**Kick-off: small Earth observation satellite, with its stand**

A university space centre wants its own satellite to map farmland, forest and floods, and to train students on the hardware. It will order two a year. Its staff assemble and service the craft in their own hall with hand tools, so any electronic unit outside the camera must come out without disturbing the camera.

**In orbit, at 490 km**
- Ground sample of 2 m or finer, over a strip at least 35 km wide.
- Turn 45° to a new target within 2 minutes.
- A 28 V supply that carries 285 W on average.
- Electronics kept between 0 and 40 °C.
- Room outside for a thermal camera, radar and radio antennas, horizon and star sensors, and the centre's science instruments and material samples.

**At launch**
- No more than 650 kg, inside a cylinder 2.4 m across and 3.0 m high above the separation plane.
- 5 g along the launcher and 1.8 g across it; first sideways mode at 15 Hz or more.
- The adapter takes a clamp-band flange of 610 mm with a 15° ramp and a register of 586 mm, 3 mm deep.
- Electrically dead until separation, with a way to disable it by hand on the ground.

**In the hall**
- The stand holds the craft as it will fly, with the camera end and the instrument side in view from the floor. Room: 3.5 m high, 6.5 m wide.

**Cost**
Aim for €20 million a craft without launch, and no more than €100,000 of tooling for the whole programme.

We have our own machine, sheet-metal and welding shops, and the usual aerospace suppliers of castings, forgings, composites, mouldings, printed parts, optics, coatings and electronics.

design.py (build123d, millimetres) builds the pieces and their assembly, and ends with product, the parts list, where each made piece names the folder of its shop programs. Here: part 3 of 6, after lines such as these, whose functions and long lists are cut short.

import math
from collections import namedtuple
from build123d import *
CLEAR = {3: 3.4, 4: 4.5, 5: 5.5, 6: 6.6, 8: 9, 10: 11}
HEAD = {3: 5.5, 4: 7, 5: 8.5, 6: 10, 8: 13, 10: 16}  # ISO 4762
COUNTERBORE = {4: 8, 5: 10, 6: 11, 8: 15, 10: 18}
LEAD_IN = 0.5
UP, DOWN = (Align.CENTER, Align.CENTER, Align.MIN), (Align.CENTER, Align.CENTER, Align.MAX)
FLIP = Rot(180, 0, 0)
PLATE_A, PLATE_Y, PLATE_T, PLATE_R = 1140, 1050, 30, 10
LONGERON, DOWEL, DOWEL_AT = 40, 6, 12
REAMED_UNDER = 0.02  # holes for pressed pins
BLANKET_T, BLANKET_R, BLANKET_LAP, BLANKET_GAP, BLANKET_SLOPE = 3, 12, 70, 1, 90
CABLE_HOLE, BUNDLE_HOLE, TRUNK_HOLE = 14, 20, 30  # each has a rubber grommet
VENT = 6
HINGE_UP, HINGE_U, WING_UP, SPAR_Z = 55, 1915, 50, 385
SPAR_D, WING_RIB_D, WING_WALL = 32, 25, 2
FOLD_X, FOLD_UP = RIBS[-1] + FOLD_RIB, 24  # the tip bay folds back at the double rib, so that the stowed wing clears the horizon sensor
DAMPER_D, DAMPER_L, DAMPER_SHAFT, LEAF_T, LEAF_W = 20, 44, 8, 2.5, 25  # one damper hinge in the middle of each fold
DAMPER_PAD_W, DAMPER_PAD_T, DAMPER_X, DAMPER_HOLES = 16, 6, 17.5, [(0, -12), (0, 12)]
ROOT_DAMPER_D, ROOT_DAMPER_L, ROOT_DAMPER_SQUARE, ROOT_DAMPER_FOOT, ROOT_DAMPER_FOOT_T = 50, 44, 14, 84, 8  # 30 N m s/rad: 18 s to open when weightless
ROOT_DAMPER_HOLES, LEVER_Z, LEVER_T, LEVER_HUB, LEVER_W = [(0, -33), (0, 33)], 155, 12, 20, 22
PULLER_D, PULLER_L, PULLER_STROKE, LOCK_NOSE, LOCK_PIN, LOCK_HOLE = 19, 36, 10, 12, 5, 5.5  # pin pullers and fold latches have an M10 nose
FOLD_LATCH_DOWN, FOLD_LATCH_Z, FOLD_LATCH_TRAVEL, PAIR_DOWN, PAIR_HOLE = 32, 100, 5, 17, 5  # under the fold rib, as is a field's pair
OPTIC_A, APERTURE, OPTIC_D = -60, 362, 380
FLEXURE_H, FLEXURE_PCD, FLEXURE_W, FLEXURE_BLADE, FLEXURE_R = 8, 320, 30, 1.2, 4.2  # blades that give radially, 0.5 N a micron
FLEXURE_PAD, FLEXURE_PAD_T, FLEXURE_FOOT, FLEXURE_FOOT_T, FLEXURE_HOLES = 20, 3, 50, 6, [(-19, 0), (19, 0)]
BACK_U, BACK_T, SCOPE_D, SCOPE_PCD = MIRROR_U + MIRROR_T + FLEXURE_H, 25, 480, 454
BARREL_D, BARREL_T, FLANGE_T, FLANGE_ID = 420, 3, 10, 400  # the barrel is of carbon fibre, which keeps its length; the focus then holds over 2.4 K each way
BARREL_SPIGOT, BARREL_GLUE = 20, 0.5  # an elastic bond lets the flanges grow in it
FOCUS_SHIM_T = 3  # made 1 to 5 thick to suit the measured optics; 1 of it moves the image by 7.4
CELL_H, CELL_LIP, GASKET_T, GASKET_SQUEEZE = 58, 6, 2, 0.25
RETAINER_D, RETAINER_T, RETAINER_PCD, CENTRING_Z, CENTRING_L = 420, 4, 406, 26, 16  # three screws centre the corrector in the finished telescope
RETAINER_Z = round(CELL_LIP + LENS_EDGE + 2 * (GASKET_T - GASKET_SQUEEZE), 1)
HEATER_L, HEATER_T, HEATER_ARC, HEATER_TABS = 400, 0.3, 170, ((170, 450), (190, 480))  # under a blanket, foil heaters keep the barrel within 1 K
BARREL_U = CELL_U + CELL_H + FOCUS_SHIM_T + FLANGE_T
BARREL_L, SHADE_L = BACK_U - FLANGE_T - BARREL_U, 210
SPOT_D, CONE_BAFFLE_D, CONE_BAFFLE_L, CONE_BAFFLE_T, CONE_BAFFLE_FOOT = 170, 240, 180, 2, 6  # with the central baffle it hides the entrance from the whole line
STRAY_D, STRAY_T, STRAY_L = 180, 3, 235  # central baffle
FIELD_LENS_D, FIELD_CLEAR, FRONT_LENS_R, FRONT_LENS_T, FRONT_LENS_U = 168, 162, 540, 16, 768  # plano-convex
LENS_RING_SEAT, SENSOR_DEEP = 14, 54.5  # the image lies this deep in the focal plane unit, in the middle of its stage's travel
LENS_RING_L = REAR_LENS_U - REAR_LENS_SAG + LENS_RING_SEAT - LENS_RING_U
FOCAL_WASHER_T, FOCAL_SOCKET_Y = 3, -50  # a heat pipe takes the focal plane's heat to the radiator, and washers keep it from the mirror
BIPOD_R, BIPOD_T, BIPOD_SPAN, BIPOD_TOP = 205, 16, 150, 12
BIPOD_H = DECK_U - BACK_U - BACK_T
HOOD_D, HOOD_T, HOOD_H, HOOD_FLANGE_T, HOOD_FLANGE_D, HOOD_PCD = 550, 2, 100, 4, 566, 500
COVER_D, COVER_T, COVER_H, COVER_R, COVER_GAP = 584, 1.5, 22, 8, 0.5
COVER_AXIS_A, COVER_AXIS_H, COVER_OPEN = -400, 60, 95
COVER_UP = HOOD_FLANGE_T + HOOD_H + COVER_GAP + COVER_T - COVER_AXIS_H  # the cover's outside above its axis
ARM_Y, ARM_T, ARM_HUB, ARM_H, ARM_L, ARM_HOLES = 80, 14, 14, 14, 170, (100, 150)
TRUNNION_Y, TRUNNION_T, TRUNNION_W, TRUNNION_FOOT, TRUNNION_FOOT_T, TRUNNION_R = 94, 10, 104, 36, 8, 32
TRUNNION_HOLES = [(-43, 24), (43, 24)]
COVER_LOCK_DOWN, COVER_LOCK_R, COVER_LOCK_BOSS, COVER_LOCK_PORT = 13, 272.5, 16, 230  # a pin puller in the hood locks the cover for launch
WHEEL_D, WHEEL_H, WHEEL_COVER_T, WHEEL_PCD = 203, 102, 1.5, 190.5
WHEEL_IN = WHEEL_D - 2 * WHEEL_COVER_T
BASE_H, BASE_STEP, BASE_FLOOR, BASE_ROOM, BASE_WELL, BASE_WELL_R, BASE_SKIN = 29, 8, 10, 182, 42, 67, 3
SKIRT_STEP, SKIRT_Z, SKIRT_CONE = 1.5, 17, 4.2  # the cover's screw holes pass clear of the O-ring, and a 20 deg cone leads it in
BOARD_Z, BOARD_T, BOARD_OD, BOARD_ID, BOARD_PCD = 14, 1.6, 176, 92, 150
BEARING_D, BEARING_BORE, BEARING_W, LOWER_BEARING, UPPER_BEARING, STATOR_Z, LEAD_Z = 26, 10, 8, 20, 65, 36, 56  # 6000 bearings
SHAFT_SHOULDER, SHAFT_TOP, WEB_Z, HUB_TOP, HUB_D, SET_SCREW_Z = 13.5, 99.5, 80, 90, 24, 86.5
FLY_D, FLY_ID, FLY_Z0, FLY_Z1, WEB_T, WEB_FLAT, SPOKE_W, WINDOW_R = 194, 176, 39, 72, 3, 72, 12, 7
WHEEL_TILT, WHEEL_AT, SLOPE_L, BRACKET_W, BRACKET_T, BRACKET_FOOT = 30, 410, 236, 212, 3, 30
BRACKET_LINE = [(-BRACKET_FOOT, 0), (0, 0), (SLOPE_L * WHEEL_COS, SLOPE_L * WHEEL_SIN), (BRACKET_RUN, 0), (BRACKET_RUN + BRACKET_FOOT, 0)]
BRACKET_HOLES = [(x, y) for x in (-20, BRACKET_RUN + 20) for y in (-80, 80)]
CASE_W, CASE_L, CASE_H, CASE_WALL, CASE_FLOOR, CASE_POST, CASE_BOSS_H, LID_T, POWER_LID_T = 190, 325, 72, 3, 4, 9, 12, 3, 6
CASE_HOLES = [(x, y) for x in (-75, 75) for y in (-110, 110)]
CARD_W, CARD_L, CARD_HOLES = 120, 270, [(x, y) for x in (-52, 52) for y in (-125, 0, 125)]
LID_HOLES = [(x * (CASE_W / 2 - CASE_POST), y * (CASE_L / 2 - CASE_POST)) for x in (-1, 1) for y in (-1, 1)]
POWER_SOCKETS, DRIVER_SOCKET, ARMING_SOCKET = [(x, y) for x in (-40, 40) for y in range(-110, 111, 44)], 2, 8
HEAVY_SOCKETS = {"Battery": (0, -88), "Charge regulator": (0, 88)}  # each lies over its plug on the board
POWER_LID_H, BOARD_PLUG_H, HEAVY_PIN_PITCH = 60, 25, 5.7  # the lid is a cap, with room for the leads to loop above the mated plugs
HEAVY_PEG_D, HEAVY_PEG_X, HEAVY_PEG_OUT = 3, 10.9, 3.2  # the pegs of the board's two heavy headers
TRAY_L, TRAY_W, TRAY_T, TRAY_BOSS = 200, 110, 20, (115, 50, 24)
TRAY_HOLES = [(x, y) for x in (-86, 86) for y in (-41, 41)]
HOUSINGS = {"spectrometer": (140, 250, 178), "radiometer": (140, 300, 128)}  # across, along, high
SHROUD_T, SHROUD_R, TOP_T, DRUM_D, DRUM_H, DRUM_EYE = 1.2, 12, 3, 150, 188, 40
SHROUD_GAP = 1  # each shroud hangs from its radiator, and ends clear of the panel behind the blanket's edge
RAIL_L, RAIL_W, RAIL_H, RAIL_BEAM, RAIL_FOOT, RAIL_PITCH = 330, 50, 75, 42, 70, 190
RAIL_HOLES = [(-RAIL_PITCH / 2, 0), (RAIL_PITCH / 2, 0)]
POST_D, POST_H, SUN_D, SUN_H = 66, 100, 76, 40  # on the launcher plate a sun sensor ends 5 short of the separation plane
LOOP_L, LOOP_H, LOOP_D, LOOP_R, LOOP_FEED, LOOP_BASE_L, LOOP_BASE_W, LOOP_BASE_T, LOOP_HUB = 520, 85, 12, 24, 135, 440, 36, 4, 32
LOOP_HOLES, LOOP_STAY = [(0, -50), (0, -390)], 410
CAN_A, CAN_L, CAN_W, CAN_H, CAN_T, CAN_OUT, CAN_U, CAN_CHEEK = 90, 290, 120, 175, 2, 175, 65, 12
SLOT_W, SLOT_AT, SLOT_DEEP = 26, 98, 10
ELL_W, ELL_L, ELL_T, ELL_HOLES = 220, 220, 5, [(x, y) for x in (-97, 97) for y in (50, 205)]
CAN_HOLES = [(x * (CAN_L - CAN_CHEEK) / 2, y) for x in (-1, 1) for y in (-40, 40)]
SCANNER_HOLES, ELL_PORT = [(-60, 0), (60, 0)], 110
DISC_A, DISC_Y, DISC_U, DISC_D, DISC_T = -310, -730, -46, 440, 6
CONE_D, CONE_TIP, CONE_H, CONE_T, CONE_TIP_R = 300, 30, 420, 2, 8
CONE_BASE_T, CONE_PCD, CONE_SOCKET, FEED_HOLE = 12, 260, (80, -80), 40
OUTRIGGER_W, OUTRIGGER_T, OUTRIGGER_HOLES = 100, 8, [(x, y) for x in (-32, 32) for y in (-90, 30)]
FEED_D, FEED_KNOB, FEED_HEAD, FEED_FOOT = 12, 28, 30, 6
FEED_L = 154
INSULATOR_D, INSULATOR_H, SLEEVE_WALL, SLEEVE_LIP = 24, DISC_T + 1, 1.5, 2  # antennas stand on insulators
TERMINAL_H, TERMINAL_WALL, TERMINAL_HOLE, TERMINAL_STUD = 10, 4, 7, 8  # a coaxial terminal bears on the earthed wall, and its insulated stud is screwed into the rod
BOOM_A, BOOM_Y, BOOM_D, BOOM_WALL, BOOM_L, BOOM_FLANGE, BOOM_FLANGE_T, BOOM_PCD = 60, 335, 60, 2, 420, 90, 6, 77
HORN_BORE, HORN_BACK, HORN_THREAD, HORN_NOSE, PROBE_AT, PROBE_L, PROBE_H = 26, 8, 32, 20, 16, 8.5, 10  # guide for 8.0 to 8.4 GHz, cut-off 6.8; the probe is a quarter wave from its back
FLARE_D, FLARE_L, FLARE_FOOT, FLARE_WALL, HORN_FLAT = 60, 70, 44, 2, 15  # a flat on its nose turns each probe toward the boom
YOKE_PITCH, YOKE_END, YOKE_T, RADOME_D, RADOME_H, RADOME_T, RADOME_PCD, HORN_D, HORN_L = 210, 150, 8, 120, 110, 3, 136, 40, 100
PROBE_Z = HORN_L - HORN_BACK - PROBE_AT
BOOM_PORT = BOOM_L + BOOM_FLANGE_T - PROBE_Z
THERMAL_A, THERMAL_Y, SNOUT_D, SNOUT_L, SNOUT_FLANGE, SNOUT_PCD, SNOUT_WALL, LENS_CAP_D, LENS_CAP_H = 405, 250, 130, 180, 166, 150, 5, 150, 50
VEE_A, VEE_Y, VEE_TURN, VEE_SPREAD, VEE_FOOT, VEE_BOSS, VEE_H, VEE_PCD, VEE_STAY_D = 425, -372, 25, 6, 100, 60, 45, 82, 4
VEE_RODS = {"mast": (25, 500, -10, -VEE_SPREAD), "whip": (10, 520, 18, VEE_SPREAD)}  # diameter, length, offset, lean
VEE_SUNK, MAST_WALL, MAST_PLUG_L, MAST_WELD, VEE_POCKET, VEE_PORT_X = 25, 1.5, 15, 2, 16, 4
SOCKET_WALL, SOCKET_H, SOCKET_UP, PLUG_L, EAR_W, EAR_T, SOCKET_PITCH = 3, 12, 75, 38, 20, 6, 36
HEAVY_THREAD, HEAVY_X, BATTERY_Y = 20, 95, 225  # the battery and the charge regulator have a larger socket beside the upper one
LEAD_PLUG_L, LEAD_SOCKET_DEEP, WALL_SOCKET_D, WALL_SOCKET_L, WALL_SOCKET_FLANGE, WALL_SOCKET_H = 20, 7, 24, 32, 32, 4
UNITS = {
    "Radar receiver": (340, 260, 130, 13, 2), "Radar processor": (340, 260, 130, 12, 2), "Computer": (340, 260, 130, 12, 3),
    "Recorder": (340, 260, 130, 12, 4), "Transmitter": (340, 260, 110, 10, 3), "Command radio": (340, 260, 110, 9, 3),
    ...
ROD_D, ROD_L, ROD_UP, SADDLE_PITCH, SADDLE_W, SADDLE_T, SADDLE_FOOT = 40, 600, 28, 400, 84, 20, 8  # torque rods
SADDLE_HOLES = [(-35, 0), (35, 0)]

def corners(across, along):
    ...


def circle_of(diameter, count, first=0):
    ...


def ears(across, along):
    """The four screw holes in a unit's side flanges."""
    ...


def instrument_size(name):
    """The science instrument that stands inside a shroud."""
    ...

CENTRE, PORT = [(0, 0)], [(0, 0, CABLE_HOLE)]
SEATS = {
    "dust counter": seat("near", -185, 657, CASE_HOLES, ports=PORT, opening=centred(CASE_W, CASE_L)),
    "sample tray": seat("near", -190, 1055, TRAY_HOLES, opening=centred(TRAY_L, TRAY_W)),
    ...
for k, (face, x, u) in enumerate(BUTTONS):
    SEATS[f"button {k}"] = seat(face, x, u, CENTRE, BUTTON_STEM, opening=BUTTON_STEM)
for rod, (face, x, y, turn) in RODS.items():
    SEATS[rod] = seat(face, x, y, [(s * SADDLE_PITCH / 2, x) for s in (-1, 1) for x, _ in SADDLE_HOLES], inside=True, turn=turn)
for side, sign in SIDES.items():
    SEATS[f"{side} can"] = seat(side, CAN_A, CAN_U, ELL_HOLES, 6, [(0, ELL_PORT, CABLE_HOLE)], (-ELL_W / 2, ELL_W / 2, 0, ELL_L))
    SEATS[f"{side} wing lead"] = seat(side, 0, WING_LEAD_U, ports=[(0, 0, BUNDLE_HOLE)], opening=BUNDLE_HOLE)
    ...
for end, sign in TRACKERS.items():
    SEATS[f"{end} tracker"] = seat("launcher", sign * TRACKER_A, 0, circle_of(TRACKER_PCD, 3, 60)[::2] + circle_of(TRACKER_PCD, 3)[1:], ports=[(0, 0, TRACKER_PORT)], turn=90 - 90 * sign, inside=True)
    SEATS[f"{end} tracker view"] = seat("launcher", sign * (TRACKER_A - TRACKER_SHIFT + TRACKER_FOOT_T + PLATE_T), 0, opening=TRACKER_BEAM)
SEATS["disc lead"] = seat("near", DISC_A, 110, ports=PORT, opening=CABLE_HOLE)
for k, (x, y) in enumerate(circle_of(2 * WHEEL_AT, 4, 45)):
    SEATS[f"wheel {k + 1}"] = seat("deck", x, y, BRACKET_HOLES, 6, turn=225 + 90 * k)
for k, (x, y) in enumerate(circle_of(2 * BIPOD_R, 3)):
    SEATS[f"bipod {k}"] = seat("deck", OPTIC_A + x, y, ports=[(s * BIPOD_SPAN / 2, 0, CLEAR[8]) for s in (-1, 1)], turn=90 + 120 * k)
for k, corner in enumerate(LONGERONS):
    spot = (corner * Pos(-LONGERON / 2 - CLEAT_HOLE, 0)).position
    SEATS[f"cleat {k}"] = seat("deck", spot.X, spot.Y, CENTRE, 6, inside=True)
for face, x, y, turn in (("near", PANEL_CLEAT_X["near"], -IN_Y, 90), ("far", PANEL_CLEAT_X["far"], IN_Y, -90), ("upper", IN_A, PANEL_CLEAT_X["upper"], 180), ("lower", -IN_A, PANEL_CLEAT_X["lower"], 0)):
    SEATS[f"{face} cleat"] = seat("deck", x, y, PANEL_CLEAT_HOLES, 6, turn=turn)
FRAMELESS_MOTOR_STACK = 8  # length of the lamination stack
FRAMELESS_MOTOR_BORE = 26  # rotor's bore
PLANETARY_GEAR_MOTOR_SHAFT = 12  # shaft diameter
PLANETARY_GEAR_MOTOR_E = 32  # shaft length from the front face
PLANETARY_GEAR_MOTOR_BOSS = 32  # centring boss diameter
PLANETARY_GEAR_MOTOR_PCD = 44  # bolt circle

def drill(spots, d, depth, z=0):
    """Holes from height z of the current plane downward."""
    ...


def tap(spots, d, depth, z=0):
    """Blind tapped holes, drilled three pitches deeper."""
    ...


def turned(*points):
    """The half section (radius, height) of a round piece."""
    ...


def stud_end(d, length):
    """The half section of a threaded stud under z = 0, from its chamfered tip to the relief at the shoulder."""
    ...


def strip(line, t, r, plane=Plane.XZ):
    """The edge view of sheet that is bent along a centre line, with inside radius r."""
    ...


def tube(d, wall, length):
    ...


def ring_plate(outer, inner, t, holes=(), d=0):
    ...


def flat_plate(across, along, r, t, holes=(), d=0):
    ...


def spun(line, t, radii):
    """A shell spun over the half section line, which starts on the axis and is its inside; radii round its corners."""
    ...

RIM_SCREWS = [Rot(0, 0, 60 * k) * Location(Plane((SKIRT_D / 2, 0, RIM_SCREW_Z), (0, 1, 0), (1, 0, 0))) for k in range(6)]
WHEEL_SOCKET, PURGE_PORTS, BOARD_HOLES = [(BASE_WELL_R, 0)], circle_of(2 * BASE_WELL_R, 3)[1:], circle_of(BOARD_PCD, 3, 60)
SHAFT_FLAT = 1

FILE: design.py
def make_wheel_shaft():
    journal, neck, rotor = BEARING_BORE / 2 + 0.002, SHAFT_SHOULDER / 2, FRAMELESS_MOTOR_BORE / 2 - 0.015
    low, high, collar = STATOR_Z - 2, STATOR_Z + FRAMELESS_MOTOR_STACK + 3, STATOR_Z - 5
    with BuildPart() as shaft:
        revolve(turned((0, LOWER_BEARING - 1), (journal - LEAD_IN, LOWER_BEARING - 1), (journal, LOWER_BEARING - LEAD_IN), (journal, LOWER_BEARING + BEARING_W), (neck, LOWER_BEARING + BEARING_W),
                       (neck, collar), (rotor + 1.5, collar), (rotor + 1.5, low), (rotor, low), (rotor, high - LEAD_IN), (rotor - LEAD_IN, high), (neck, high), (neck, UPPER_BEARING),
                       (journal, UPPER_BEARING), (journal, HUB_TOP - 2.5), (journal - LEAD_IN, HUB_TOP - 2), (4, HUB_TOP - 2), (4, SHAFT_TOP - 0.8), (3.2, SHAFT_TOP), (0, SHAFT_TOP)), Axis.Z)
        with Locations((BEARING_BORE / 2 - SHAFT_FLAT, 0, SET_SCREW_Z - 4)):
            Box(3, BEARING_BORE, HUB_TOP - 2 - SET_SCREW_Z + 4, align=(Align.MIN, Align.CENTER, Align.MIN), mode=Mode.SUBTRACT)
    return shaft.part


def make_hub_spacer():
    return tube(SHAFT_SHOULDER + 0.5, 1.9, WEB_Z - UPPER_BEARING - BEARING_W)


def flywheel_windows():
    with BuildSketch() as windows:
        Circle(FLY_ID / 2 - 2)
        Circle(WEB_FLAT / 2 - 4, mode=Mode.SUBTRACT)
        with PolarLocations(FLY_ID / 4, 6):
            Rectangle(FLY_ID / 2, SPOKE_W, mode=Mode.SUBTRACT)
        fillet(windows.vertices(), WINDOW_R)
    return windows.sketch


def make_flywheel():
    bore = BEARING_BORE / 2 + 0.02
    with BuildPart() as wheel:
        revolve(turned((bore + LEAD_IN, WEB_Z), (WEB_FLAT / 2, WEB_Z), (FLY_ID / 2, FLY_Z1 - WEB_T), (FLY_ID / 2, FLY_Z0), (FLY_D / 2, FLY_Z0), (FLY_D / 2, FLY_Z1), (FLY_ID / 2, FLY_Z1),
                       (WEB_FLAT / 2, WEB_Z + WEB_T), (HUB_D / 2, WEB_Z + WEB_T), (HUB_D / 2, HUB_TOP), (bore, HUB_TOP), (bore, WEB_Z + LEAD_IN)), Axis.Z)
        extrude(flywheel_windows(), amount=HUB_TOP, dir=(0, 0, 1), mode=Mode.SUBTRACT)
        tap(circle_of((FLY_D + FLY_ID) / 2, 24, 7.5), 3, 5, FLY_Z1)  # for balancing screws
        with Locations(Plane.YZ):
            drill([(0, SET_SCREW_Z)], 3, HUB_D / 2, HUB_D / 2)
    return wheel.part


# The spun pieces are drawn mouth up, with the inside of the crown at z = 0
WHEEL_CROWN = WHEEL_H - WHEEL_COVER_T
WHEEL_COVER_LINE = [(0, 0), (30, 0), (WHEEL_IN / 2, 18), (WHEEL_IN / 2, WHEEL_CROWN - SKIRT_Z - SKIRT_CONE), (WHEEL_IN / 2 + SKIRT_STEP, WHEEL_CROWN - SKIRT_Z), (WHEEL_IN / 2 + SKIRT_STEP, WHEEL_CROWN - BASE_STEP - 0.5)]
WHEEL_COVER_RADII = (20, 8, 6, 6)
WHEEL_COVER_AT = Pos(0, 0, WHEEL_CROWN) * Rot(180, 0, 0)


def make_wheel_cover():
    with BuildPart() as cover:
        add(spun(WHEEL_COVER_LINE, WHEEL_COVER_T, WHEEL_COVER_RADII))
        with Locations(*[WHEEL_COVER_AT.inverse() * at for at in RIM_SCREWS]):
            drill(CENTRE, CLEAR[3], 2 * WHEEL_COVER_T)
    return cover.part


WHEEL_LEAD_HOLE, WHEEL_PLUGS = 10, {"motor": (-56, 0), "hall": (-62, 22), "supply": (BASE_WELL_R, 24)}


def make_wheel_board():
    with BuildPart() as board:
        add(ring_plate(BOARD_OD, BOARD_ID, BOARD_T, BOARD_HOLES, 3.2))
        drill(WHEEL_SOCKET, WHEEL_LEAD_HOLE, BOARD_T, BOARD_T)
    return board.part


WHEEL_ON_BRACKET = Pos(0, 0, BRACKET_T / 2) * Rot(0, -WHEEL_TILT, 0) * Pos(SLOPE_L / 2, 0, BRACKET_T / 2)


def make_wheel_bracket():
    with BuildPart() as bracket:
        extrude(Pos(0, 0, BRACKET_T / 2) * strip(BRACKET_LINE, BRACKET_T, BRACKET_T + 1), amount=BRACKET_W / 2, both=True)
        drill(BRACKET_HOLES, CLEAR[6], BRACKET_T, BRACKET_T)
        with Locations(WHEEL_ON_BRACKET):
            drill(circle_of(WHEEL_PCD, 6, 30), CLEAR[4], BRACKET_T)
            drill(WHEEL_SOCKET + PURGE_PORTS, 30, BRACKET_T)
    return bracket.part


def make_rod_saddle():
    with BuildPart() as saddle:
        with BuildSketch() as side:
            Rectangle(SADDLE_W, SADDLE_FOOT, align=(Align.CENTER, Align.MIN))
            Rectangle(ROD_D + 10, ROD_UP, align=(Align.CENTER, Align.MIN))
            with Locations((0, ROD_UP)):
                Circle(ROD_D / 2 + 5)
            fillet([v for v in side.vertices() if abs(v.Y - SADDLE_FOOT) < 0.1 and abs(v.X) < ROD_D], 4.5)
        extrude(amount=SADDLE_T / 2, both=True)
        drill([(0, ROD_UP)], ROD_D + 0.2, SADDLE_T, SADDLE_T / 2)
        with Locations(Rot(-90, 0, 0)):
            drill(SADDLE_HOLES, CLEAR[5], SADDLE_FOOT, SADDLE_FOOT)
    return saddle.part


# ---------------------------------------------------------------- telescope

SCOPE_HOLES, SCOPE_DOWELS = circle_of(SCOPE_PCD, 6, 30), circle_of(SCOPE_PCD, 2)
DOWEL_SLOT_W, DOWEL_SLOT_RUN, DOWEL_DEEP = DOWEL + 0.05, 1, 12  # the first dowel of a barrel flange locates in a hole, the second clocks in a radial slot


def dowel_slot():
    with BuildSketch(mode=Mode.PRIVATE) as slot:
        with Locations(SCOPE_DOWELS[1]):
            SlotCenterToCenter(DOWEL_SLOT_RUN, DOWEL_SLOT_W)
    return slot.sketch


BIPOD_SCREWS = [tuple((Rot(0, 0, 120 * k) * Pos(BIPOD_R, s * BIPOD_TOP)).position)[:2] for k in range(3) for s in (-1, 1)]
FOCAL_HOLES = ears(*UNITS["Focal plane"][:2])
FLEXURES = [Rot(0, 0, 60 + 120 * k) * Pos(FLEXURE_PCD / 2, 0, BACK_T) for k in range(3)]
RETAINER_HOLES = circle_of(RETAINER_PCD, 12, 15)
CENTRING = [Rot(0, 0, 120 * k) * Pos(0, 0, CENTRING_Z) * Rot(0, 90, 0) for k in range(3)]


def make_mirror_plate():
    """Its front, toward the mirror, is at z = 0."""
    with BuildPart() as plate:
        add(ring_plate(SCOPE_D, STRAY_D + 0.2, BACK_T, BIPOD_SCREWS + SCOPE_HOLES, CLEAR[6]))
        drill(SCOPE_DOWELS[:1], DOWEL + 0.05, BACK_T, BACK_T)
        extrude(dowel_slot(), amount=DOWEL_DEEP, mode=Mode.SUBTRACT)
        tap(FOCAL_HOLES, 5, 14, BACK_T)
        with BuildSketch(*FLEXURES):
            RectangleRounded(FLEXURE_PAD + 4, FLEXURE_W + 10, 6)
        extrude(amount=-BACK_T, mode=Mode.SUBTRACT)
        with Locations(*FLEXURES):
            tap(FLEXURE_HOLES, 5, 12)
        with Locations(Rot(180, 0, 0)):
            drill(BIPOD_SCREWS, COUNTERBORE[6], 7)
    return plate.part


def make_mirror_flexure():
    """Its foot is screwed to the back of the mirror plate; its blade reaches through that to the pad under the mirror."""
    pad = BACK_T + FLEXURE_H - FLEXURE_PAD_T
    with BuildPart() as flexure:
        with BuildSketch() as side:
            Rectangle(FLEXURE_FOOT, FLEXURE_FOOT_T, align=(Align.CENTER, Align.MAX))
            Rectangle(FLEXURE_BLADE, pad, align=(Align.CENTER, Align.MIN))
            with Locations((0, pad)):
                Rectangle(FLEXURE_PAD, FLEXURE_PAD_T, align=(Align.CENTER, Align.MIN))
            fillet([v for v in side.vertices() if abs(v.X) < FLEXURE_BLADE], FLEXURE_R)
        extrude(amount=FLEXURE_W / 2, both=True)
        with Locations(Rot(-90, 0, 0)):
            drill(FLEXURE_HOLES, CLEAR[5], FLEXURE_FOOT_T)
    return flexure.part


def make_bipod():
    """Its head, at y = 0, takes the mirror plate; its feet stand on the deck."""
    foot, head, block = BIPOD_SPAN / 2, BIPOD_TOP + 12, 26
    with BuildPart() as bipod:
        with BuildSketch() as side:
            Polygon((-head, 0), (head, 0), (head, block - 8), (foot + 12, BIPOD_H - block), (foot + 12, BIPOD_H), (foot - 12, BIPOD_H), (foot - 12, BIPOD_H - block + 4), (0, block - 4),
                    (12 - foot, BIPOD_H - block + 4), (12 - foot, BIPOD_H), (-foot - 12, BIPOD_H), (-foot - 12, BIPOD_H - block), (-head, block - 8), align=None)
            fillet([v for v in side.vertices() if 0 < v.Y < BIPOD_H], 8)
        extrude(amount=BIPOD_T / 2, both=True)
        with Locations(Rot(90, 0, 0)):
            tap([(-BIPOD_TOP, 0), (BIPOD_TOP, 0)], 6, 14)
        with Locations(Rot(-90, 0, 0)):
            tap([(-foot, 0), (foot, 0)], 8, 16, BIPOD_H)
    return bipod.part


def make_barrel():
    return tube(BARREL_D, BARREL_T, BARREL_L)


def make_front_baffle():
    return tube(BARREL_D, BARREL_T, SHADE_L)


def make_barrel_flange():
    """The barrel is bonded on its spigot; two dowels locate it on the mirror plate or the corrector cell."""
    spigot_d = BARREL_D - 2 * (BARREL_T + BARREL_GLUE)
    with BuildPart() as flange:
        add(ring_plate(SCOPE_D, FLANGE_ID, FLANGE_T, SCOPE_HOLES, 6))
        with Locations((0, 0, FLANGE_T)):
            add(ring_plate(spigot_d, FLANGE_ID, BARREL_SPIGOT))
        drill(SCOPE_DOWELS, DOWEL - REAMED_UNDER, FLANGE_T, FLANGE_T)
    return flange.part


def make_focus_shim():
    return ring_plate(SCOPE_D, RETAINER_D + 1, FOCUS_SHIM_T, SCOPE_HOLES + SCOPE_DOWELS, CLEAR[6])


def make_baffle_flange():
    return ring_plate(SCOPE_D, FLANGE_ID, FLANGE_T, SCOPE_HOLES, CLEAR[6])

def make_corrector_cell():
    with BuildPart() as cell:
        add(ring_plate(SCOPE_D, APERTURE, CELL_H, SCOPE_HOLES, CLEAR[6]))
        drill(CENTRE, OPTIC_D + 4, CELL_H - CELL_LIP, CELL_H)
        drill(CENTRE, RETAINER_D + 1, CELL_H - RETAINER_Z, CELL_H)
        tap(RETAINER_HOLES, 4, 10, RETAINER_Z)
        drill(SCOPE_DOWELS[:1], DOWEL + 0.05, DOWEL_DEEP, CELL_H)
        extrude(Pos(0, 0, CELL_H) * dowel_slot(), amount=-DOWEL_DEEP, mode=Mode.SUBTRACT)
        with Locations(*CENTRING):
            drill(CENTRE, 6, (SCOPE_D - OPTIC_D) / 2, SCOPE_D / 2)
            drill(CENTRE, 8, (SCOPE_D - OPTIC_D) / 2 - CENTRING_L, SCOPE_D / 2)
            with Locations((0, 0, OPTIC_D / 2 + CENTRING_L)):
                Cone(0, 4, 2.4, align=DOWN, mode=Mode.SUBTRACT)  # the drill's point
    return cell.part


def make_corrector_retainer():
    return ring_plate(RETAINER_D, APERTURE, RETAINER_T, RETAINER_HOLES, CLEAR[4])


def make_corrector_gasket():
    return ring_plate(OPTIC_D + 2, APERTURE, GASKET_T)


def make_cone_baffle():
    r0, r1 = SPOT_D / 2, CONE_BAFFLE_D / 2
    with BuildPart() as baffle:
        revolve(turned((r0, 0), (r0 + CONE_BAFFLE_FOOT, 0), (r0 + CONE_BAFFLE_FOOT, 15), (r1, CONE_BAFFLE_L), (r1 - CONE_BAFFLE_T, CONE_BAFFLE_L), (r0, 8)), Axis.Z)
    return baffle.part


def make_central_baffle():
    return tube(STRAY_D, STRAY_T, STRAY_L)


def make_field_lens_ring():
    outer, seat, bore = STRAY_D / 2 - STRAY_T - 0.1, FIELD_LENS_D / 2 + 0.1, FIELD_CLEAR / 2
    with BuildPart() as ring:
        revolve(turned((seat, 0), (outer - 1, 0), (outer, 1), (outer, LENS_RING_L), (seat, LENS_RING_L), (seat, LENS_RING_L - LENS_RING_SEAT), (bore, LENS_RING_L - LENS_RING_SEAT),
                       (bore, LENS_RING_SEAT), (seat, LENS_RING_SEAT)), Axis.Z)
    return ring.part


COVER_LOCK = Pos(0, 0, HOOD_H - COVER_LOCK_DOWN) * Rot(0, 90, 0)


def make_hood():
    with BuildPart() as hood:
        add(tube(HOOD_D, HOOD_T, HOOD_H))
        with Locations(COVER_LOCK):
            drill(CENTRE, COVER_LOCK_BOSS, 2 * HOOD_T, HOOD_D / 2)
    return hood.part


def make_cover_lock_boss():
    return ring_plate(COVER_LOCK_BOSS, 10, LOCK_NOSE)


def make_hood_flange():
    with BuildPart() as flange:
        add(ring_plate(HOOD_FLANGE_D, FLANGE_ID, HOOD_FLANGE_T, SEATS["hood"].holes, CLEAR[5]))
        drill([(COVER_LOCK_PORT, 0)], CABLE_HOLE, HOOD_FLANGE_T, HOOD_FLANGE_T)
    return flange.part


COVER_LINE = [(0, 0), (COVER_D / 2 - COVER_T, 0), (COVER_D / 2 - COVER_T, COVER_H - COVER_T)]
COVER_HOLES = [(x + COVER_AXIS_A - OPTIC_A, s * ARM_Y) for x in ARM_HOLES for s in (-1, 1)]


def make_aperture_cover():
    with BuildPart() as cover:
        add(spun(COVER_LINE, COVER_T, [COVER_R]))
        drill(COVER_HOLES, CLEAR[4], COVER_T)
        with Locations(Plane.YZ):
            drill([(0, COVER_GAP + COVER_LOCK_DOWN)], LOCK_HOLE, 2 * COVER_T, COVER_D / 2)
    return cover.part


def make_cover_arm():
    """Its hub is on z; it reaches along x, with its face on the cover's outside at y = COVER_UP."""
    top = COVER_UP + ARM_H
    with BuildPart() as arm:
        with BuildSketch() as side:
            Circle(ARM_HUB)
            Polygon((-ARM_HUB, 0), (ARM_HUB, 0), (ARM_HUB, COVER_UP), (ARM_L, COVER_UP), (ARM_L, top), (-ARM_HUB, top), align=None)
            fillet(side.vertices().sort_by_distance((ARM_HUB, COVER_UP, 0))[0], 12)
            fillet(side.vertices().sort_by_distance((-ARM_HUB, top, 0))[0], 30)
        extrude(amount=ARM_T / 2, both=True)
        drill(CENTRE, PLANETARY_GEAR_MOTOR_SHAFT + 0.05, ARM_T, ARM_T / 2)
        with Locations(Rot(90, 0, 0)):
            tap([(x, 0) for x in ARM_HOLES], 4, 8, -COVER_UP)
        with Locations(Rot(0, -90, 0)):  # the set screw
            drill(CENTRE, 5, ARM_HUB, ARM_HUB)
    return arm.part


TRUNNION_FACE = Location(Plane((0, TRUNNION_T, COVER_AXIS_H), (-1, 0, 0), (0, 1, 0)))


def make_cover_trunnion():
    with BuildPart() as bracket:
        with BuildSketch(Plane.XZ):
            Rectangle(2 * TRUNNION_R, COVER_AXIS_H, align=(Align.CENTER, Align.MIN))
            with Locations((0, COVER_AXIS_H)):
                Circle(TRUNNION_R)
        extrude(amount=-TRUNNION_T)
        Box(TRUNNION_W, TRUNNION_FOOT, TRUNNION_FOOT_T, align=(Align.CENTER, Align.MIN, Align.MIN))
        fillet([e for e in bracket.edges().filter_by(Axis.Y) if abs(e.center().Z - TRUNNION_FOOT_T) < 0.1 and abs(e.center().X) < TRUNNION_R + 1], 4.5)
        drill(TRUNNION_HOLES, CLEAR[6], TRUNNION_FOOT_T, TRUNNION_FOOT_T)
        with Locations(TRUNNION_FACE):
            drill(CENTRE, PLANETARY_GEAR_MOTOR_BOSS + 0.1, TRUNNION_T)
            drill(circle_of(PLANETARY_GEAR_MOTOR_PCD, 4, 45), CLEAR[5], TRUNNION_T)
    return bracket.part


def make_cover_pivot():
    """The idle end of the cover's axis; it has the gear motor's face, boss and shaft."""
    r, boss, tip = PLANETARY_GEAR_MOTOR_SHAFT / 2, PLANETARY_GEAR_MOTOR_BOSS / 2, PLANETARY_GEAR_MOTOR_E
    shoulder = TRUNNION_Y + TRUNNION_T - ARM_Y - ARM_T / 2 - 0.3
    with BuildPart() as pivot:
        revolve(turned((0, -10), (28, -10), (28, 0), (boss, 0), (boss, shoulder - 1), (boss - 1, shoulder), (r, shoulder), (r, tip - LEAD_IN), (r - LEAD_IN, tip), (0, tip)), Axis.Z)
        drill(circle_of(PLANETARY_GEAR_MOTOR_PCD, 4, 45), 5, 10)
    return pivot.part


# ---------------------------------------------------------------- outside fittings

def case_room():
    with BuildSketch() as room:
        Rectangle(CASE_W - 2 * CASE_WALL, CASE_L - 2 * CASE_WALL)
        with Locations(*corners(CASE_W, CASE_L)):
            RectangleRounded(4 * CASE_POST + 8, 4 * CASE_POST + 8, 6, mode=Mode.SUBTRACT)
        fillet([v for v in room.vertices() if abs(v.X) > CASE_W / 2 - CASE_WALL - 0.1 or abs(v.Y) > CASE_L / 2 - CASE_WALL - 0.1], 11)
    return room.sketch


def make_instrument_case():
    with BuildPart() as case:
        add(flat_plate(CASE_W, CASE_L, 6, CASE_H))
        extrude(Pos(0, 0, CASE_FLOOR) * case_room(), amount=CASE_H, dir=(0, 0, 1), mode=Mode.SUBTRACT)
        with Locations(*[(x, y, CASE_FLOOR) for x, y in CARD_HOLES]):
            Cylinder(4, CASE_BOSS_H - CASE_FLOOR, align=UP)
        tap(CARD_HOLES, 3, 8, CASE_BOSS_H)
        tap(LID_HOLES, 4, 12, CASE_H)
        drill(CASE_HOLES, CLEAR[5], CASE_FLOOR, CASE_FLOOR)
        drill(CENTRE, CABLE_HOLE, CASE_FLOOR, CASE_FLOOR)
    return case.part


def make_case_lid():
    """The dust counter's impact plate: each grain that strikes it rings it."""
    return flat_plate(CASE_W, CASE_L, 6, LID_T, LID_HOLES, CLEAR[4])


def make_power_lid():
    with BuildPart() as lid:
        add(flat_plate(CASE_W, CASE_L, 6, POWER_LID_H, LID_HOLES, CLEAR[4]))
        extrude(case_room(), amount=POWER_LID_H - POWER_LID_T, dir=(0, 0, 1), mode=Mode.SUBTRACT)
        drill(LID_HOLES, COUNTERBORE[5], POWER_LID_H - POWER_LID_T, POWER_LID_H)
        drill(POWER_SOCKETS, 16, POWER_LID_T, POWER_LID_H)
        drill(HEAVY_SOCKETS.values(), HEAVY_THREAD, POWER_LID_T, POWER_LID_H)
    return lid.part


def make_power_board():
    with BuildPart() as board:
        add(flat_plate(CARD_W, CARD_L, 3, BOARD_T, CARD_HOLES, 3.2))
        drill([(x + s * HEAVY_PEG_X, y + math.copysign(HEAVY_PEG_OUT, y)) for x, y in HEAVY_SOCKETS.values() for s in (-1, 1)], HEAVY_PEG_D, BOARD_T, BOARD_T)
    return board.part


def make_sample_tray():
    with BuildPart() as tray:
        add(flat_plate(TRAY_L, TRAY_W, 5, TRAY_T, TRAY_HOLES, CLEAR[5]))
        with BuildSketch(Plane.XY.offset(TRAY_T)):
            RectangleRounded(*TRAY_BOSS[:2], 4)
        extrude(amount=TRAY_BOSS[2])
        drill(TRAY_HOLES, COUNTERBORE[5], 6, TRAY_T)
        with BuildSketch():  # lightened from behind
            RectangleRounded(TRAY_L - 50, TRAY_W - 12, 10)
        extrude(amount=TRAY_T - 4, mode=Mode.SUBTRACT)
    return tray.part


def make_sample_rail():
    with BuildPart() as rail:
        with BuildSketch(Plane.XZ) as side:
            with Locations((0, RAIL_H - RAIL_BEAM / 2)):
                RectangleRounded(RAIL_L, RAIL_BEAM, 6)
            with GridLocations(RAIL_PITCH, 0, 2, 1):
                Rectangle(RAIL_FOOT, RAIL_H - RAIL_BEAM, align=(Align.CENTER, Align.MIN))
            fillet([v for v in side.vertices() if abs(v.Y - RAIL_H + RAIL_BEAM) < 0.1 and abs(v.X) < RAIL_L / 2 - 10], 11)
        extrude(amount=RAIL_W / 2, both=True)
        drill(RAIL_HOLES, CLEAR[6], RAIL_H, RAIL_H)
        drill(RAIL_HOLES, COUNTERBORE[6], RAIL_H - 28, RAIL_H)
    return rail.part


def shroud(name):
    across, along, high = HOUSINGS[name]
    with BuildPart() as wall:
        with BuildSketch():
            RectangleRounded(across, along, SHROUD_R)
            RectangleRounded(across - 2 * SHROUD_T, along - 2 * SHROUD_T, SHROUD_R - SHROUD_T, mode=Mode.SUBTRACT)
        extrude(amount=high - SHROUD_GAP)
    return wall.part


def top_holes(name):
    across, along, _ = instrument_size(name)
    return corners(across - 2 * EAR_W - 20, along - 30)


def make_spectrometer_shroud():
    return shroud("spectrometer")


def make_radiometer_shroud():
    return shroud("radiometer")


def sensing_face(name, play=0):
    """An instrument looks out through its radiator, flush with it."""
    with BuildSketch() as window:
        RectangleRounded(HOUSINGS[name][0] - 70 + play, HOUSINGS[name][1] - 80 + play, 6)
    return window.sketch


def radiator(name):
    with BuildPart() as plate:
        add(flat_plate(*HOUSINGS[name][:2], SHROUD_R, TOP_T, top_holes(name), CLEAR[4]))
        extrude(sensing_face(name, 1), amount=TOP_T, mode=Mode.SUBTRACT)
    return plate.part


def make_spectrometer_radiator():
    return radiator("spectrometer")


def make_radiometer_radiator():
    return radiator("radiometer")


DRUM_HOLES = circle_of(76, 3)


def make_drum_shroud():
    return tube(DRUM_D, SHROUD_T, DRUM_H - SHROUD_GAP)


def make_drum_radiator():
    return ring_plate(DRUM_D + 4, DRUM_EYE, TOP_T, DRUM_HOLES, CLEAR[4])


def make_sensor_post():
    with BuildPart() as post:
        revolve(turned((4, -14), *stud_end(16, 14), (POST_D / 2, 0), (POST_D / 2, 30), (POST_D / 2 - 6, 45), (POST_D / 2 - 6, POST_H), (4, POST_H)), Axis.Z)
        tap(CENTRE, 16, 17, POST_H)
    return post.part


def make_loop_base():
    with BuildPart() as base:
        with BuildSketch():
            with Locations((0, (LOOP_BASE_W - LOOP_BASE_L) / 2)):
                RectangleRounded(LOOP_BASE_W, LOOP_BASE_L, 6)
        extrude(amount=LOOP_BASE_T)
        drill(LOOP_HOLES, CLEAR[5], LOOP_BASE_T, LOOP_BASE_T)
        drill(CENTRE, LOOP_D + 0.2, LOOP_BASE_T, LOOP_BASE_T)
        drill([(0, -LOOP_FEED)], TERMINAL_HOLE, LOOP_BASE_T, LOOP_BASE_T)
    return base.part


def make_loop_wire():
    with BuildPart() as wire:
        with BuildLine() as path:
            FilletPolyline((0, 0, 0), (0, 0, LOOP_H), (0, -LOOP_L, LOOP_H), radius=LOOP_R)
        with BuildSketch():
            Circle(LOOP_D / 2)
        sweep(path=path.line)
    return wire.part


def make_loop_feed():
    r, hub, foot = LOOP_D / 2 + 2, LOOP_HUB / 2, LOOP_BASE_T + SLEEVE_LIP
    with BuildPart() as post:
        revolve(turned((0, foot), (r, foot), (r, LOOP_H - hub), (hub - 4, LOOP_H - hub), (hub, LOOP_H - hub + 4), (hub, LOOP_H + hub - 4), (hub - 4, LOOP_H + hub), (0, LOOP_H + hub)), Axis.Z)
        with Locations(Plane.XZ):
            drill([(0, LOOP_H)], LOOP_D + 0.1, LOOP_HUB, hub)
        with Locations(Pos(0, 0, foot) * FLIP):
            tap(CENTRE, 4, TERMINAL_STUD + 2)
    return post.part


# The horizon sensor hangs under its bracket; its frame has x along the can, z toward its round nose
CAN_ON_ELL = Location(Plane((0, 0, CAN_OUT), (1, 0, 0), (0, -1, 0)))
ELL_LINE = [(ELL_L, ELL_T / 2), (ELL_T / 2, ELL_T / 2), (ELL_T / 2, CAN_OUT + CAN_W / 2)]
CAN_NOSE = CAN_H - CAN_W / 2


def make_sensor_bracket():
    with BuildPart() as bracket:
        extrude(strip(ELL_LINE, ELL_T, 1.5 * ELL_T, Plane.YZ), amount=ELL_W / 2, both=True)
        with Locations(CAN_ON_ELL):
            Box(CAN_L + 4, CAN_W, ELL_T, align=DOWN)
            drill(CAN_HOLES + SCANNER_HOLES, CLEAR[5], ELL_T)
            drill(CENTRE, CABLE_HOLE, ELL_T)
        drill(ELL_HOLES, CLEAR[6], ELL_T, ELL_T)
        drill([(0, ELL_PORT)], CABLE_HOLE, ELL_T, ELL_T)
    return bracket.part


def can_outline(r):
    with BuildSketch(Plane.YZ) as outline:
        Rectangle(2 * r, CAN_NOSE, align=(Align.CENTER, Align.MIN))
        with Locations((0, CAN_NOSE)):
            Circle(r)
    return outline.sketch


def make_sensor_hood():
    with BuildPart() as hood:
        extrude(can_outline(CAN_W / 2), amount=CAN_L / 2 - CAN_CHEEK, both=True)
        extrude(can_outline(CAN_W / 2 - CAN_T), amount=CAN_L / 2, both=True, mode=Mode.SUBTRACT)
        with Locations(*[(s * SLOT_AT, 0, CAN_NOSE - SLOT_DEEP) for s in (-1, 1)]):  # the two scanning slits
            Box(SLOT_W, CAN_W, CAN_W, align=UP, mode=Mode.SUBTRACT)
    return hood.part


def make_sensor_cheek():
    with BuildPart() as cheek:
        extrude(can_outline(CAN_W / 2), amount=CAN_CHEEK / 2, both=True)
        with Locations(Rot(180, 0, 0)):
            tap([(0, y) for _, y in CAN_HOLES[:2]], 5, 12)
    return cheek.part


# The conical antenna's frame: the disc's front at z = 0, z toward the cone's tip, y away from the body
CONE_HOLES, CONE_MOUTH = circle_of(CONE_PCD, 4, 45), Pos(*CONE_SOCKET) * FLIP
OUTRIGGER_IN = DISC_Y + PLATE_Y / 2 + OUTRIGGER_T / 2
OUTRIGGER_LINE = [(OUTRIGGER_IN, DISC_U - PLATE_T + 2), (OUTRIGGER_IN, -DISC_T - OUTRIGGER_T / 2), (50, -DISC_T - OUTRIGGER_T / 2)]


def make_antenna_cone():
    """Two spiral arms under its glass-fibre skin are fed at the tip, and radiate that way. A coupler in its base feeds the rear rod through the insulator. The arms are left out"""
    foot, tip = CONE_D / 2, CONE_TIP / 2
    slope = (foot - tip) / CONE_H
    with BuildPart() as cone:
        revolve(turned((0, 0), (foot, 0), (tip, CONE_H), (0, CONE_H)), Axis.Z)
        fillet(cone.edges().filter_by(GeomType.CIRCLE).sort_by(Axis.Z)[-1], CONE_TIP_R)
        revolve(turned((0, CONE_BASE_T), (foot - CONE_T - slope * CONE_BASE_T, CONE_BASE_T), (tip - CONE_T + slope * CONE_TIP_R, CONE_H - CONE_TIP_R), (0, CONE_H - CONE_TIP_R)), Axis.Z, mode=Mode.SUBTRACT)
        drill(CENTRE, VENT, CONE_TIP_R, CONE_H)
        Cylinder(INSULATOR_D / 2, INSULATOR_H, align=DOWN)
        with Locations(FLIP):
            drill(CENTRE, 8, 13, INSULATOR_H)
            drill(CONE_HOLES, 5, CONE_BASE_T - 2)
        lead_socket(CONE_MOUTH)
    return cone.part


def make_antenna_disc():
    with BuildPart() as disc:
        add(ring_plate(DISC_D, FEED_HOLE, DISC_T, OUTRIGGER_HOLES, 5))
        drill(CONE_HOLES, CLEAR[5], DISC_T, DISC_T)
        drill([CONE_SOCKET], BUNDLE_HOLE, DISC_T, DISC_T)
    return disc.part


def make_outrigger():
    with BuildPart() as arm:
        extrude(strip(OUTRIGGER_LINE, OUTRIGGER_T, 1.5 * OUTRIGGER_T, Plane.YZ), amount=OUTRIGGER_W / 2, both=True)
        drill(OUTRIGGER_HOLES, CLEAR[5], OUTRIGGER_T, -DISC_T)
        drill(CENTRE, FEED_HOLE, OUTRIGGER_T, -DISC_T)
        with Locations(Plane((0, OUTRIGGER_IN + OUTRIGGER_T / 2, DISC_U - PLATE_T / 2), (1, 0, 0), (0, 1, 0))):
            drill([(x, 0) for x, _ in OUTRIGGER_HOLES[::2]], CLEAR[6], OUTRIGGER_T)
    return arm.part


def make_antenna_feed():
    r, knob, neck = FEED_D / 2, FEED_KNOB / 2, FEED_L - FEED_HEAD
    with BuildPart() as rod:
        revolve(turned((0, -11), *stud_end(8, 11), (INSULATOR_D / 2, 0), (INSULATOR_D / 2, FEED_FOOT), (r, FEED_FOOT), (r, neck),
                       (knob, neck + knob - r), (knob, FEED_L - 4), (knob - 4, FEED_L), (0, FEED_L)), Axis.Z)
    return rod.part


def make_boom():
    with BuildPart() as boom:
        add(tube(BOOM_D, BOOM_WALL, BOOM_L))
        with Locations(Plane.YZ):  # the antenna leads enter here
            drill([(0, BOOM_PORT)], CABLE_HOLE, BOOM_D, BOOM_D / 2)
    return boom.part


def make_boom_flange():
    r, top = BOOM_D / 2 - BOOM_WALL - 0.05, BOOM_FLANGE_T + 30
    with BuildPart() as flange:
        revolve(turned((r - 4, 0), (BOOM_FLANGE / 2, 0), (BOOM_FLANGE / 2, BOOM_FLANGE_T), (r, BOOM_FLANGE_T), (r, top - 1), (r - 1, top), (r - 4, top)), Axis.Z)
        drill(SEATS["boom"].holes, CLEAR[5], BOOM_FLANGE_T, BOOM_FLANGE_T)
    return flange.part


YOKE_ENDS, RADOME_HOLES = [(-YOKE_PITCH / 2, 0), (YOKE_PITCH / 2, 0)], circle_of(RADOME_PCD, 4, 45)


def make_antenna_yoke():
    with BuildPart() as yoke:
        with BuildSketch():
            Rectangle(YOKE_PITCH, BOOM_FLANGE)
            with Locations(*YOKE_ENDS):
                Circle(YOKE_END / 2)
        extrude(amount=YOKE_T)
        with BuildSketch():  # D-holes for the horns
            with Locations(*YOKE_ENDS):
                Circle(HORN_THREAD / 2 + 0.25)
            Rectangle(YOKE_PITCH + 2 * HORN_FLAT + 0.3, YOKE_END, mode=Mode.INTERSECT)
        extrude(amount=YOKE_T, mode=Mode.SUBTRACT)
        drill(SEATS["boom"].holes, 5, YOKE_T, YOKE_T)
        with Locations(*YOKE_ENDS):
            drill(RADOME_HOLES, 4, YOKE_T, YOKE_T)
    return yoke.part


def make_radome():
    with BuildPart() as dome:
        Cylinder(RADOME_D / 2, RADOME_H, align=UP)
        fillet(dome.edges().sort_by(Axis.Z)[-1], 40)
        offset(amount=-RADOME_T, openings=dome.faces().sort_by(Axis.Z)[0])
        add(ring_plate(YOKE_END, RADOME_D - 2 * RADOME_T, 4, RADOME_HOLES, CLEAR[4]))
    return dome.part


PROBE = Pos(HORN_D / 2, 0, PROBE_Z) * Rot(0, 90, 0)


def make_antenna_horn():
    """The round guide of an X-band antenna, shut at the back. Its nose passes through the yoke, and the flare is its nut."""
    with BuildPart() as horn:
        revolve(turned((0, -HORN_NOSE), *stud_end(HORN_THREAD, HORN_NOSE), (HORN_D / 2, 0), (HORN_D / 2, HORN_L - 2), (HORN_D / 2 - 2, HORN_L), (0, HORN_L)), Axis.Z)
        drill(CENTRE, HORN_BORE, HORN_NOSE + HORN_L - HORN_BACK, HORN_L - HORN_BACK)
        with Locations(PROBE):
            drill(CENTRE, 8, HORN_D / 2)
        with Locations((-HORN_FLAT, 0)):
            Box(HORN_D, HORN_D, HORN_NOSE, align=(Align.MAX, Align.CENTER, Align.MAX), mode=Mode.SUBTRACT)
    return horn.part


def make_horn_flare():
    nut, r = HORN_NOSE - YOKE_T + 3, HORN_THREAD / 2
    with BuildPart() as flare:
        revolve(turned((r, 0), (FLARE_FOOT / 2, 0), (FLARE_FOOT / 2, nut + 15), (FLARE_D / 2, FLARE_L), (FLARE_D / 2 - FLARE_WALL, FLARE_L), (r, nut)), Axis.Z)
    return flare.part


def make_camera_snout():
    r = SNOUT_D / 2
    with BuildPart() as snout:
        revolve(turned((r - SNOUT_WALL, 0), (SNOUT_FLANGE / 2, 0), (SNOUT_FLANGE / 2, 6), (r, 6), (r, SNOUT_L - 1), (r - 1, SNOUT_L), (r - SNOUT_WALL, SNOUT_L)), Axis.Z)
        drill(SEATS["snout"].holes, CLEAR[5], 6, 6)
    return snout.part


CAP_DEEP, CAP_SCREW_Z = 20, 9


def make_camera_cap():
    """A ground cover: it is taken off before launch."""
    r, bore = LENS_CAP_D / 2, SNOUT_D / 2 + 0.15
    with BuildPart() as cap:
        revolve(turned((bore + 1, 0), (r, 0), (r, 22), (r - 5, 24), (r - 5, LENS_CAP_H - 4), (r - 9, LENS_CAP_H), (0, LENS_CAP_H), (0, LENS_CAP_H - 5), (bore - 5, LENS_CAP_H - 5), (bore - 5, CAP_DEEP),
                       (bore, CAP_DEEP), (bore, 1)), Axis.Z)
        with Locations(Plane.YZ):
            drill([(0, CAP_SCREW_Z)], 5, 15, r)
    return cap.part


def vee_socket(rod):
    """The floor of a rod's hole in the vee antenna's foot."""
    _, _, x, lean = VEE_RODS[rod]
    return Pos(x, 0, VEE_H) * Rot(0, lean, 0) * Pos(0, 0, -VEE_SUNK)


def make_vee_foot():
    with BuildPart() as foot:
        revolve(turned((0, 0), (VEE_FOOT / 2, 0), (VEE_FOOT / 2, 8), (VEE_BOSS / 2, 8), (VEE_BOSS / 2, VEE_H - 2), (VEE_BOSS / 2 - 2, VEE_H), (0, VEE_H)), Axis.Z)
        drill(SEATS["vee"].holes, CLEAR[5], 8, 8)
        for rod, (d, *_) in VEE_RODS.items():
            with Locations(vee_socket(rod)):
                Cylinder(d / 2 + SLEEVE_WALL, 2 * VEE_SUNK, align=UP, mode=Mode.SUBTRACT)
                drill(CENTRE, TERMINAL_HOLE, TERMINAL_WALL)
                drill(CENTRE, VEE_POCKET, VEE_SUNK, -TERMINAL_WALL)
    return foot.part


def make_vee_mast():
    return tube(VEE_RODS["mast"][0], MAST_WALL, VEE_RODS["mast"][1])


def make_mast_plug():
    """It is welded into the mast's foot, in a chamfer that is dressed flush, and takes the terminal's stud."""
    with BuildPart() as plug:
        Cylinder(VEE_RODS["mast"][0] / 2 - MAST_WALL - 0.1, MAST_PLUG_L, align=UP)
        chamfer(plug.edges().sort_by(Axis.Z)[0], MAST_WELD)
        drill(CENTRE, 4, MAST_PLUG_L, MAST_PLUG_L)
    return plug.part


def make_vee_whip():
    with BuildPart() as whip:
        Cylinder(VEE_RODS["whip"][0] / 2, VEE_RODS["whip"][1], align=UP)
        with Locations(FLIP):
            tap(CENTRE, 4, TERMINAL_STUD + 2)
    return whip.part


# ---------------------------------------------------------------- standard parts and bought units

def make_screw(d, length):
    with BuildPart() as screw:
        Cylinder(HEAD[d] / 2, d, align=UP)
        chamfer(screw.edges().sort_by(Axis.Z)[-1], 0.1 * d)
        Cylinder(d / 2, length, align=DOWN)
        with BuildSketch(Plane.XY.offset(d)):
            RegularPolygon(0.4 * d, 6, major_radius=False)
        extrude(amount=-0.55 * d, mode=Mode.SUBTRACT)
    return screw.part


def make_set_screw(d, length):
    with BuildPart() as screw:
        Cylinder(d / 2, length, align=DOWN)
        chamfer(screw.edges().sort_by(Axis.Z)[0], 0.12 * d)
    return screw.part


def make_dowel(d, length):
    with BuildPart() as pin:
        Cylinder(d / 2, length, align=UP)
        chamfer(pin.edges().filter_by(GeomType.CIRCLE), 0.1 * d)
    return pin.part


def make_e_clip(groove, outside, t):
    with BuildPart() as clip:
        add(ring_plate(outside, groove, t))
        Box(outside, 0.8 * groove, t, align=(Align.MIN, Align.CENTER, Align.MIN), mode=Mode.SUBTRACT)
    return clip.part


def make_shaft_nut():
    with BuildPart() as nut:
        with BuildSketch():
            RegularPolygon(6.5, 6, major_radius=False)
        extrude(amount=6.8)
        with Locations((0, 0, 6.8)):
            Cone(6.1, 5.2, 2.4, align=UP)
        drill(CENTRE, 8, 9.2, 9.2)
    return nut.part


def make_grommet(hole, length):
    r, bore = hole / 2 + 0.15, hole / 2 - 1
    with BuildPart() as grommet:
        revolve(turned((bore, -length), (bore + 0.5, -length), (r, 1 - length), (r, 0), (r + 3, 0), (r + 3, 2), (bore + 1, 2), (bore, 1)), Axis.Z)
    return grommet.part


def make_cord_grip(hole, length, cords):
    """A grommet that is full but for its cables (x, y, d), and grips them when it is pressed in."""
    r = hole / 2 + 0.15
    with BuildPart() as grip:
        revolve(turned((0, -length), (r - 0.7, -length), (r, 1 - length), (r, 0), (r + 3, 0), (r + 3, 2), (r, 2), (r - 1, 10), (0, 10)), Axis.Z)
        for x, y, d in cords:
            drill([(x, y)], d, length + 10, 10)
    return grip.part


def make_insulating_cup(rod):
    """It is bonded between an antenna's rod and the hole that holds it."""
    with BuildPart() as cup:
        add(ring_plate(rod + 2 * SLEEVE_WALL - 0.1, CLEAR[4], VEE_SUNK + 3))
        drill(CENTRE, rod + 0.1, VEE_SUNK + 3 - SLEEVE_LIP, VEE_SUNK + 3)
    return cup.part


def make_loop_stay():
    """A stand-off that carries the loop's free end in its groove."""
    with BuildPart() as post:
        with Locations((0, 0, LOOP_BASE_T)):
            Cylinder(LOOP_D / 2 + 1, LOOP_H - LOOP_BASE_T, align=UP)
        with Locations(Plane.XZ):
            drill([(0, LOOP_H)], LOOP_D + 0.1, LOOP_HUB, LOOP_HUB / 2)
    return post.part


def make_coax_terminal():
    """Its hexagon is the screen; its stud is the core, and passes the wall in an insulating collar."""
    with BuildPart() as terminal:
        with BuildSketch():
            RegularPolygon(5, 6, major_radius=False)
        extrude(amount=TERMINAL_H)
        Cylinder(TERMINAL_HOLE / 2 - 0.05, TERMINAL_WALL - 0.2, align=DOWN)
        Cylinder(2, TERMINAL_WALL + SLEEVE_LIP + TERMINAL_STUD, align=DOWN)
        lead_socket(Pos(0, 0, TERMINAL_H))
    return terminal.part


LEAF_Y = WING_RIB_D / 2 + DAMPER_PAD_T - FOLD_UP  # the leaves lie on the pads


def damper_half():
    """A barrel on z with its leaf toward +x; the other half is turned round."""
    with BuildPart() as half:
        with Locations((0, 0, 0.5)):
            Cylinder(DAMPER_D / 2, DAMPER_L, align=UP)
            with Locations((0, LEAF_Y)):
                Box(LEAF_W, LEAF_T, DAMPER_L, align=Align.MIN)
        with Locations(DAMPER_SEAT):
            drill(DAMPER_HOLES, CLEAR[4], LEAF_T, LEAF_T)
    return half.part


DAMPER_SEAT = Pos(DAMPER_X, LEAF_Y, DAMPER_L / 2 + 0.5) * Rot(-90, 0, 0)


def make_damper_body():
    with BuildPart() as body:
        add(damper_half())
        drill(CENTRE, DAMPER_SHAFT + 0.1, DAMPER_L / 2, DAMPER_L / 2)
    return body.part


def make_damper_rotor():
    with BuildPart() as rotor:
        add(damper_half())
        Cylinder(DAMPER_SHAFT / 2, DAMPER_L - 2)
    return rotor.part

def make_root_damper_body():
    """A vane damper with its face at z = 0 and its foot toward -x."""
    with BuildPart() as body:
        with BuildSketch():
            Circle(ROOT_DAMPER_D / 2)
            Rectangle(HINGE_UP, ROOT_DAMPER_D / 2, align=(Align.MAX, Align.CENTER))
            with Locations((-HINGE_UP, 0)):
                Rectangle(ROOT_DAMPER_FOOT_T, ROOT_DAMPER_FOOT, align=(Align.MIN, Align.CENTER))
        extrude(amount=-ROOT_DAMPER_L)
        drill(CENTRE, ROOT_DAMPER_SQUARE + 0.1, ROOT_DAMPER_L - 8)
        with Locations(Plane.YZ):
            drill([(y, -ROOT_DAMPER_L / 2) for _, y in ROOT_DAMPER_HOLES], CLEAR[6], ROOT_DAMPER_FOOT_T, ROOT_DAMPER_FOOT_T - HINGE_UP)
    return body.part


def make_root_damper_rotor():
    with BuildPart() as rotor:
        with Locations((0, 0, 0.5)):
            Cylinder(ROOT_DAMPER_SQUARE / 2, ROOT_DAMPER_L - 9, align=DOWN)
            Box(ROOT_DAMPER_SQUARE, ROOT_DAMPER_SQUARE, LEVER_T + 2, align=UP)
    return rotor.part


def lead_socket(mouth):
    """A keyed M8 socket, sunk in a face."""
    with Locations(mouth):
        drill(CENTRE, 8, LEAD_SOCKET_DEEP)


def make_puller_body():
    with BuildPart() as body:
        Cylinder(PULLER_D / 2, PULLER_L, align=UP)
        Cylinder(5, LOCK_NOSE, align=DOWN)
        drill(CENTRE, LOCK_PIN + 0.06, LOCK_NOSE + 2 * PULLER_STROKE, 2 * PULLER_STROKE)
        lead_socket(Pos(0, 0, PULLER_L))
    return body.part


def make_puller_pin():
    with BuildPart() as pin:
        with Locations((0, 0, PULLER_STROKE - 0.1)):
            Cylinder(LOCK_PIN / 2, LOCK_NOSE + 2 * PULLER_STROKE - 0.1, align=DOWN)
        chamfer(pin.edges().sort_by(Axis.Z)[0], 1)
    return pin.part


def make_fold_latch_body():
    with BuildPart() as body:
        with BuildSketch():
            RegularPolygon(6, 6, major_radius=False)
        extrude(amount=5)
        Cylinder(5, LOCK_NOSE, align=DOWN)
        drill(CENTRE, LOCK_PIN + 0.06, LOCK_NOSE + 5, 5)
    return body.part


def make_fold_latch_pin():
    r, tip = LOCK_PIN / 2, -LOCK_NOSE - FOLD_LATCH_TRAVEL
    with BuildPart() as pin:
        revolve(turned((0, tip), (r - 0.5, tip), (r, tip + 0.5), (r, 5.3), (6.5, 5.3), (6.5, 12), (10.5, 16), (10.5, 19), (7, 22), (0, 22)), Axis.Z)
    return pin.part


def make_coax_probe():
    """Its pin stands in the guide, insulated from the M8 shell."""
    wall = (HORN_D - HORN_BORE) / 2
    with BuildPart() as probe:
        Cylinder(6, PROBE_H, align=UP)
        Cylinder(4, wall, align=DOWN)
        Cylinder(0.65, wall + PROBE_L, align=DOWN)
        lead_socket(Pos(0, 0, PROBE_H))
    return probe.part


def make_barrel_heater():
    with BuildPart() as foil:
        revolve(turned((BARREL_D / 2, 0), (BARREL_D / 2 + HEATER_T, 0), (BARREL_D / 2 + HEATER_T, HEATER_L), (BARREL_D / 2, HEATER_L)), Axis.Z, HEATER_ARC)
    return foil.part


def make_barrel_blanket():
    with BuildPart() as blanket:
        with Locations((0, 0, BLANKET_GAP)):
            add(tube(BARREL_D + 2 * (HEATER_T + BLANKET_T), BLANKET_T, BARREL_L - 2 * BLANKET_GAP))
        with Locations(*[Rot(0, 0, turn) * Pos(BARREL_D / 2, 0, u - BARREL_U) * Rot(0, 90, 0) for turn, u in HEATER_TABS]):
            Cylinder(4, 4 * BLANKET_T, mode=Mode.SUBTRACT)
    return blanket.part


FOCAL_TOP = BACK_U + BACK_T + FOCAL_WASHER_T + UNITS["Focal plane"][2]
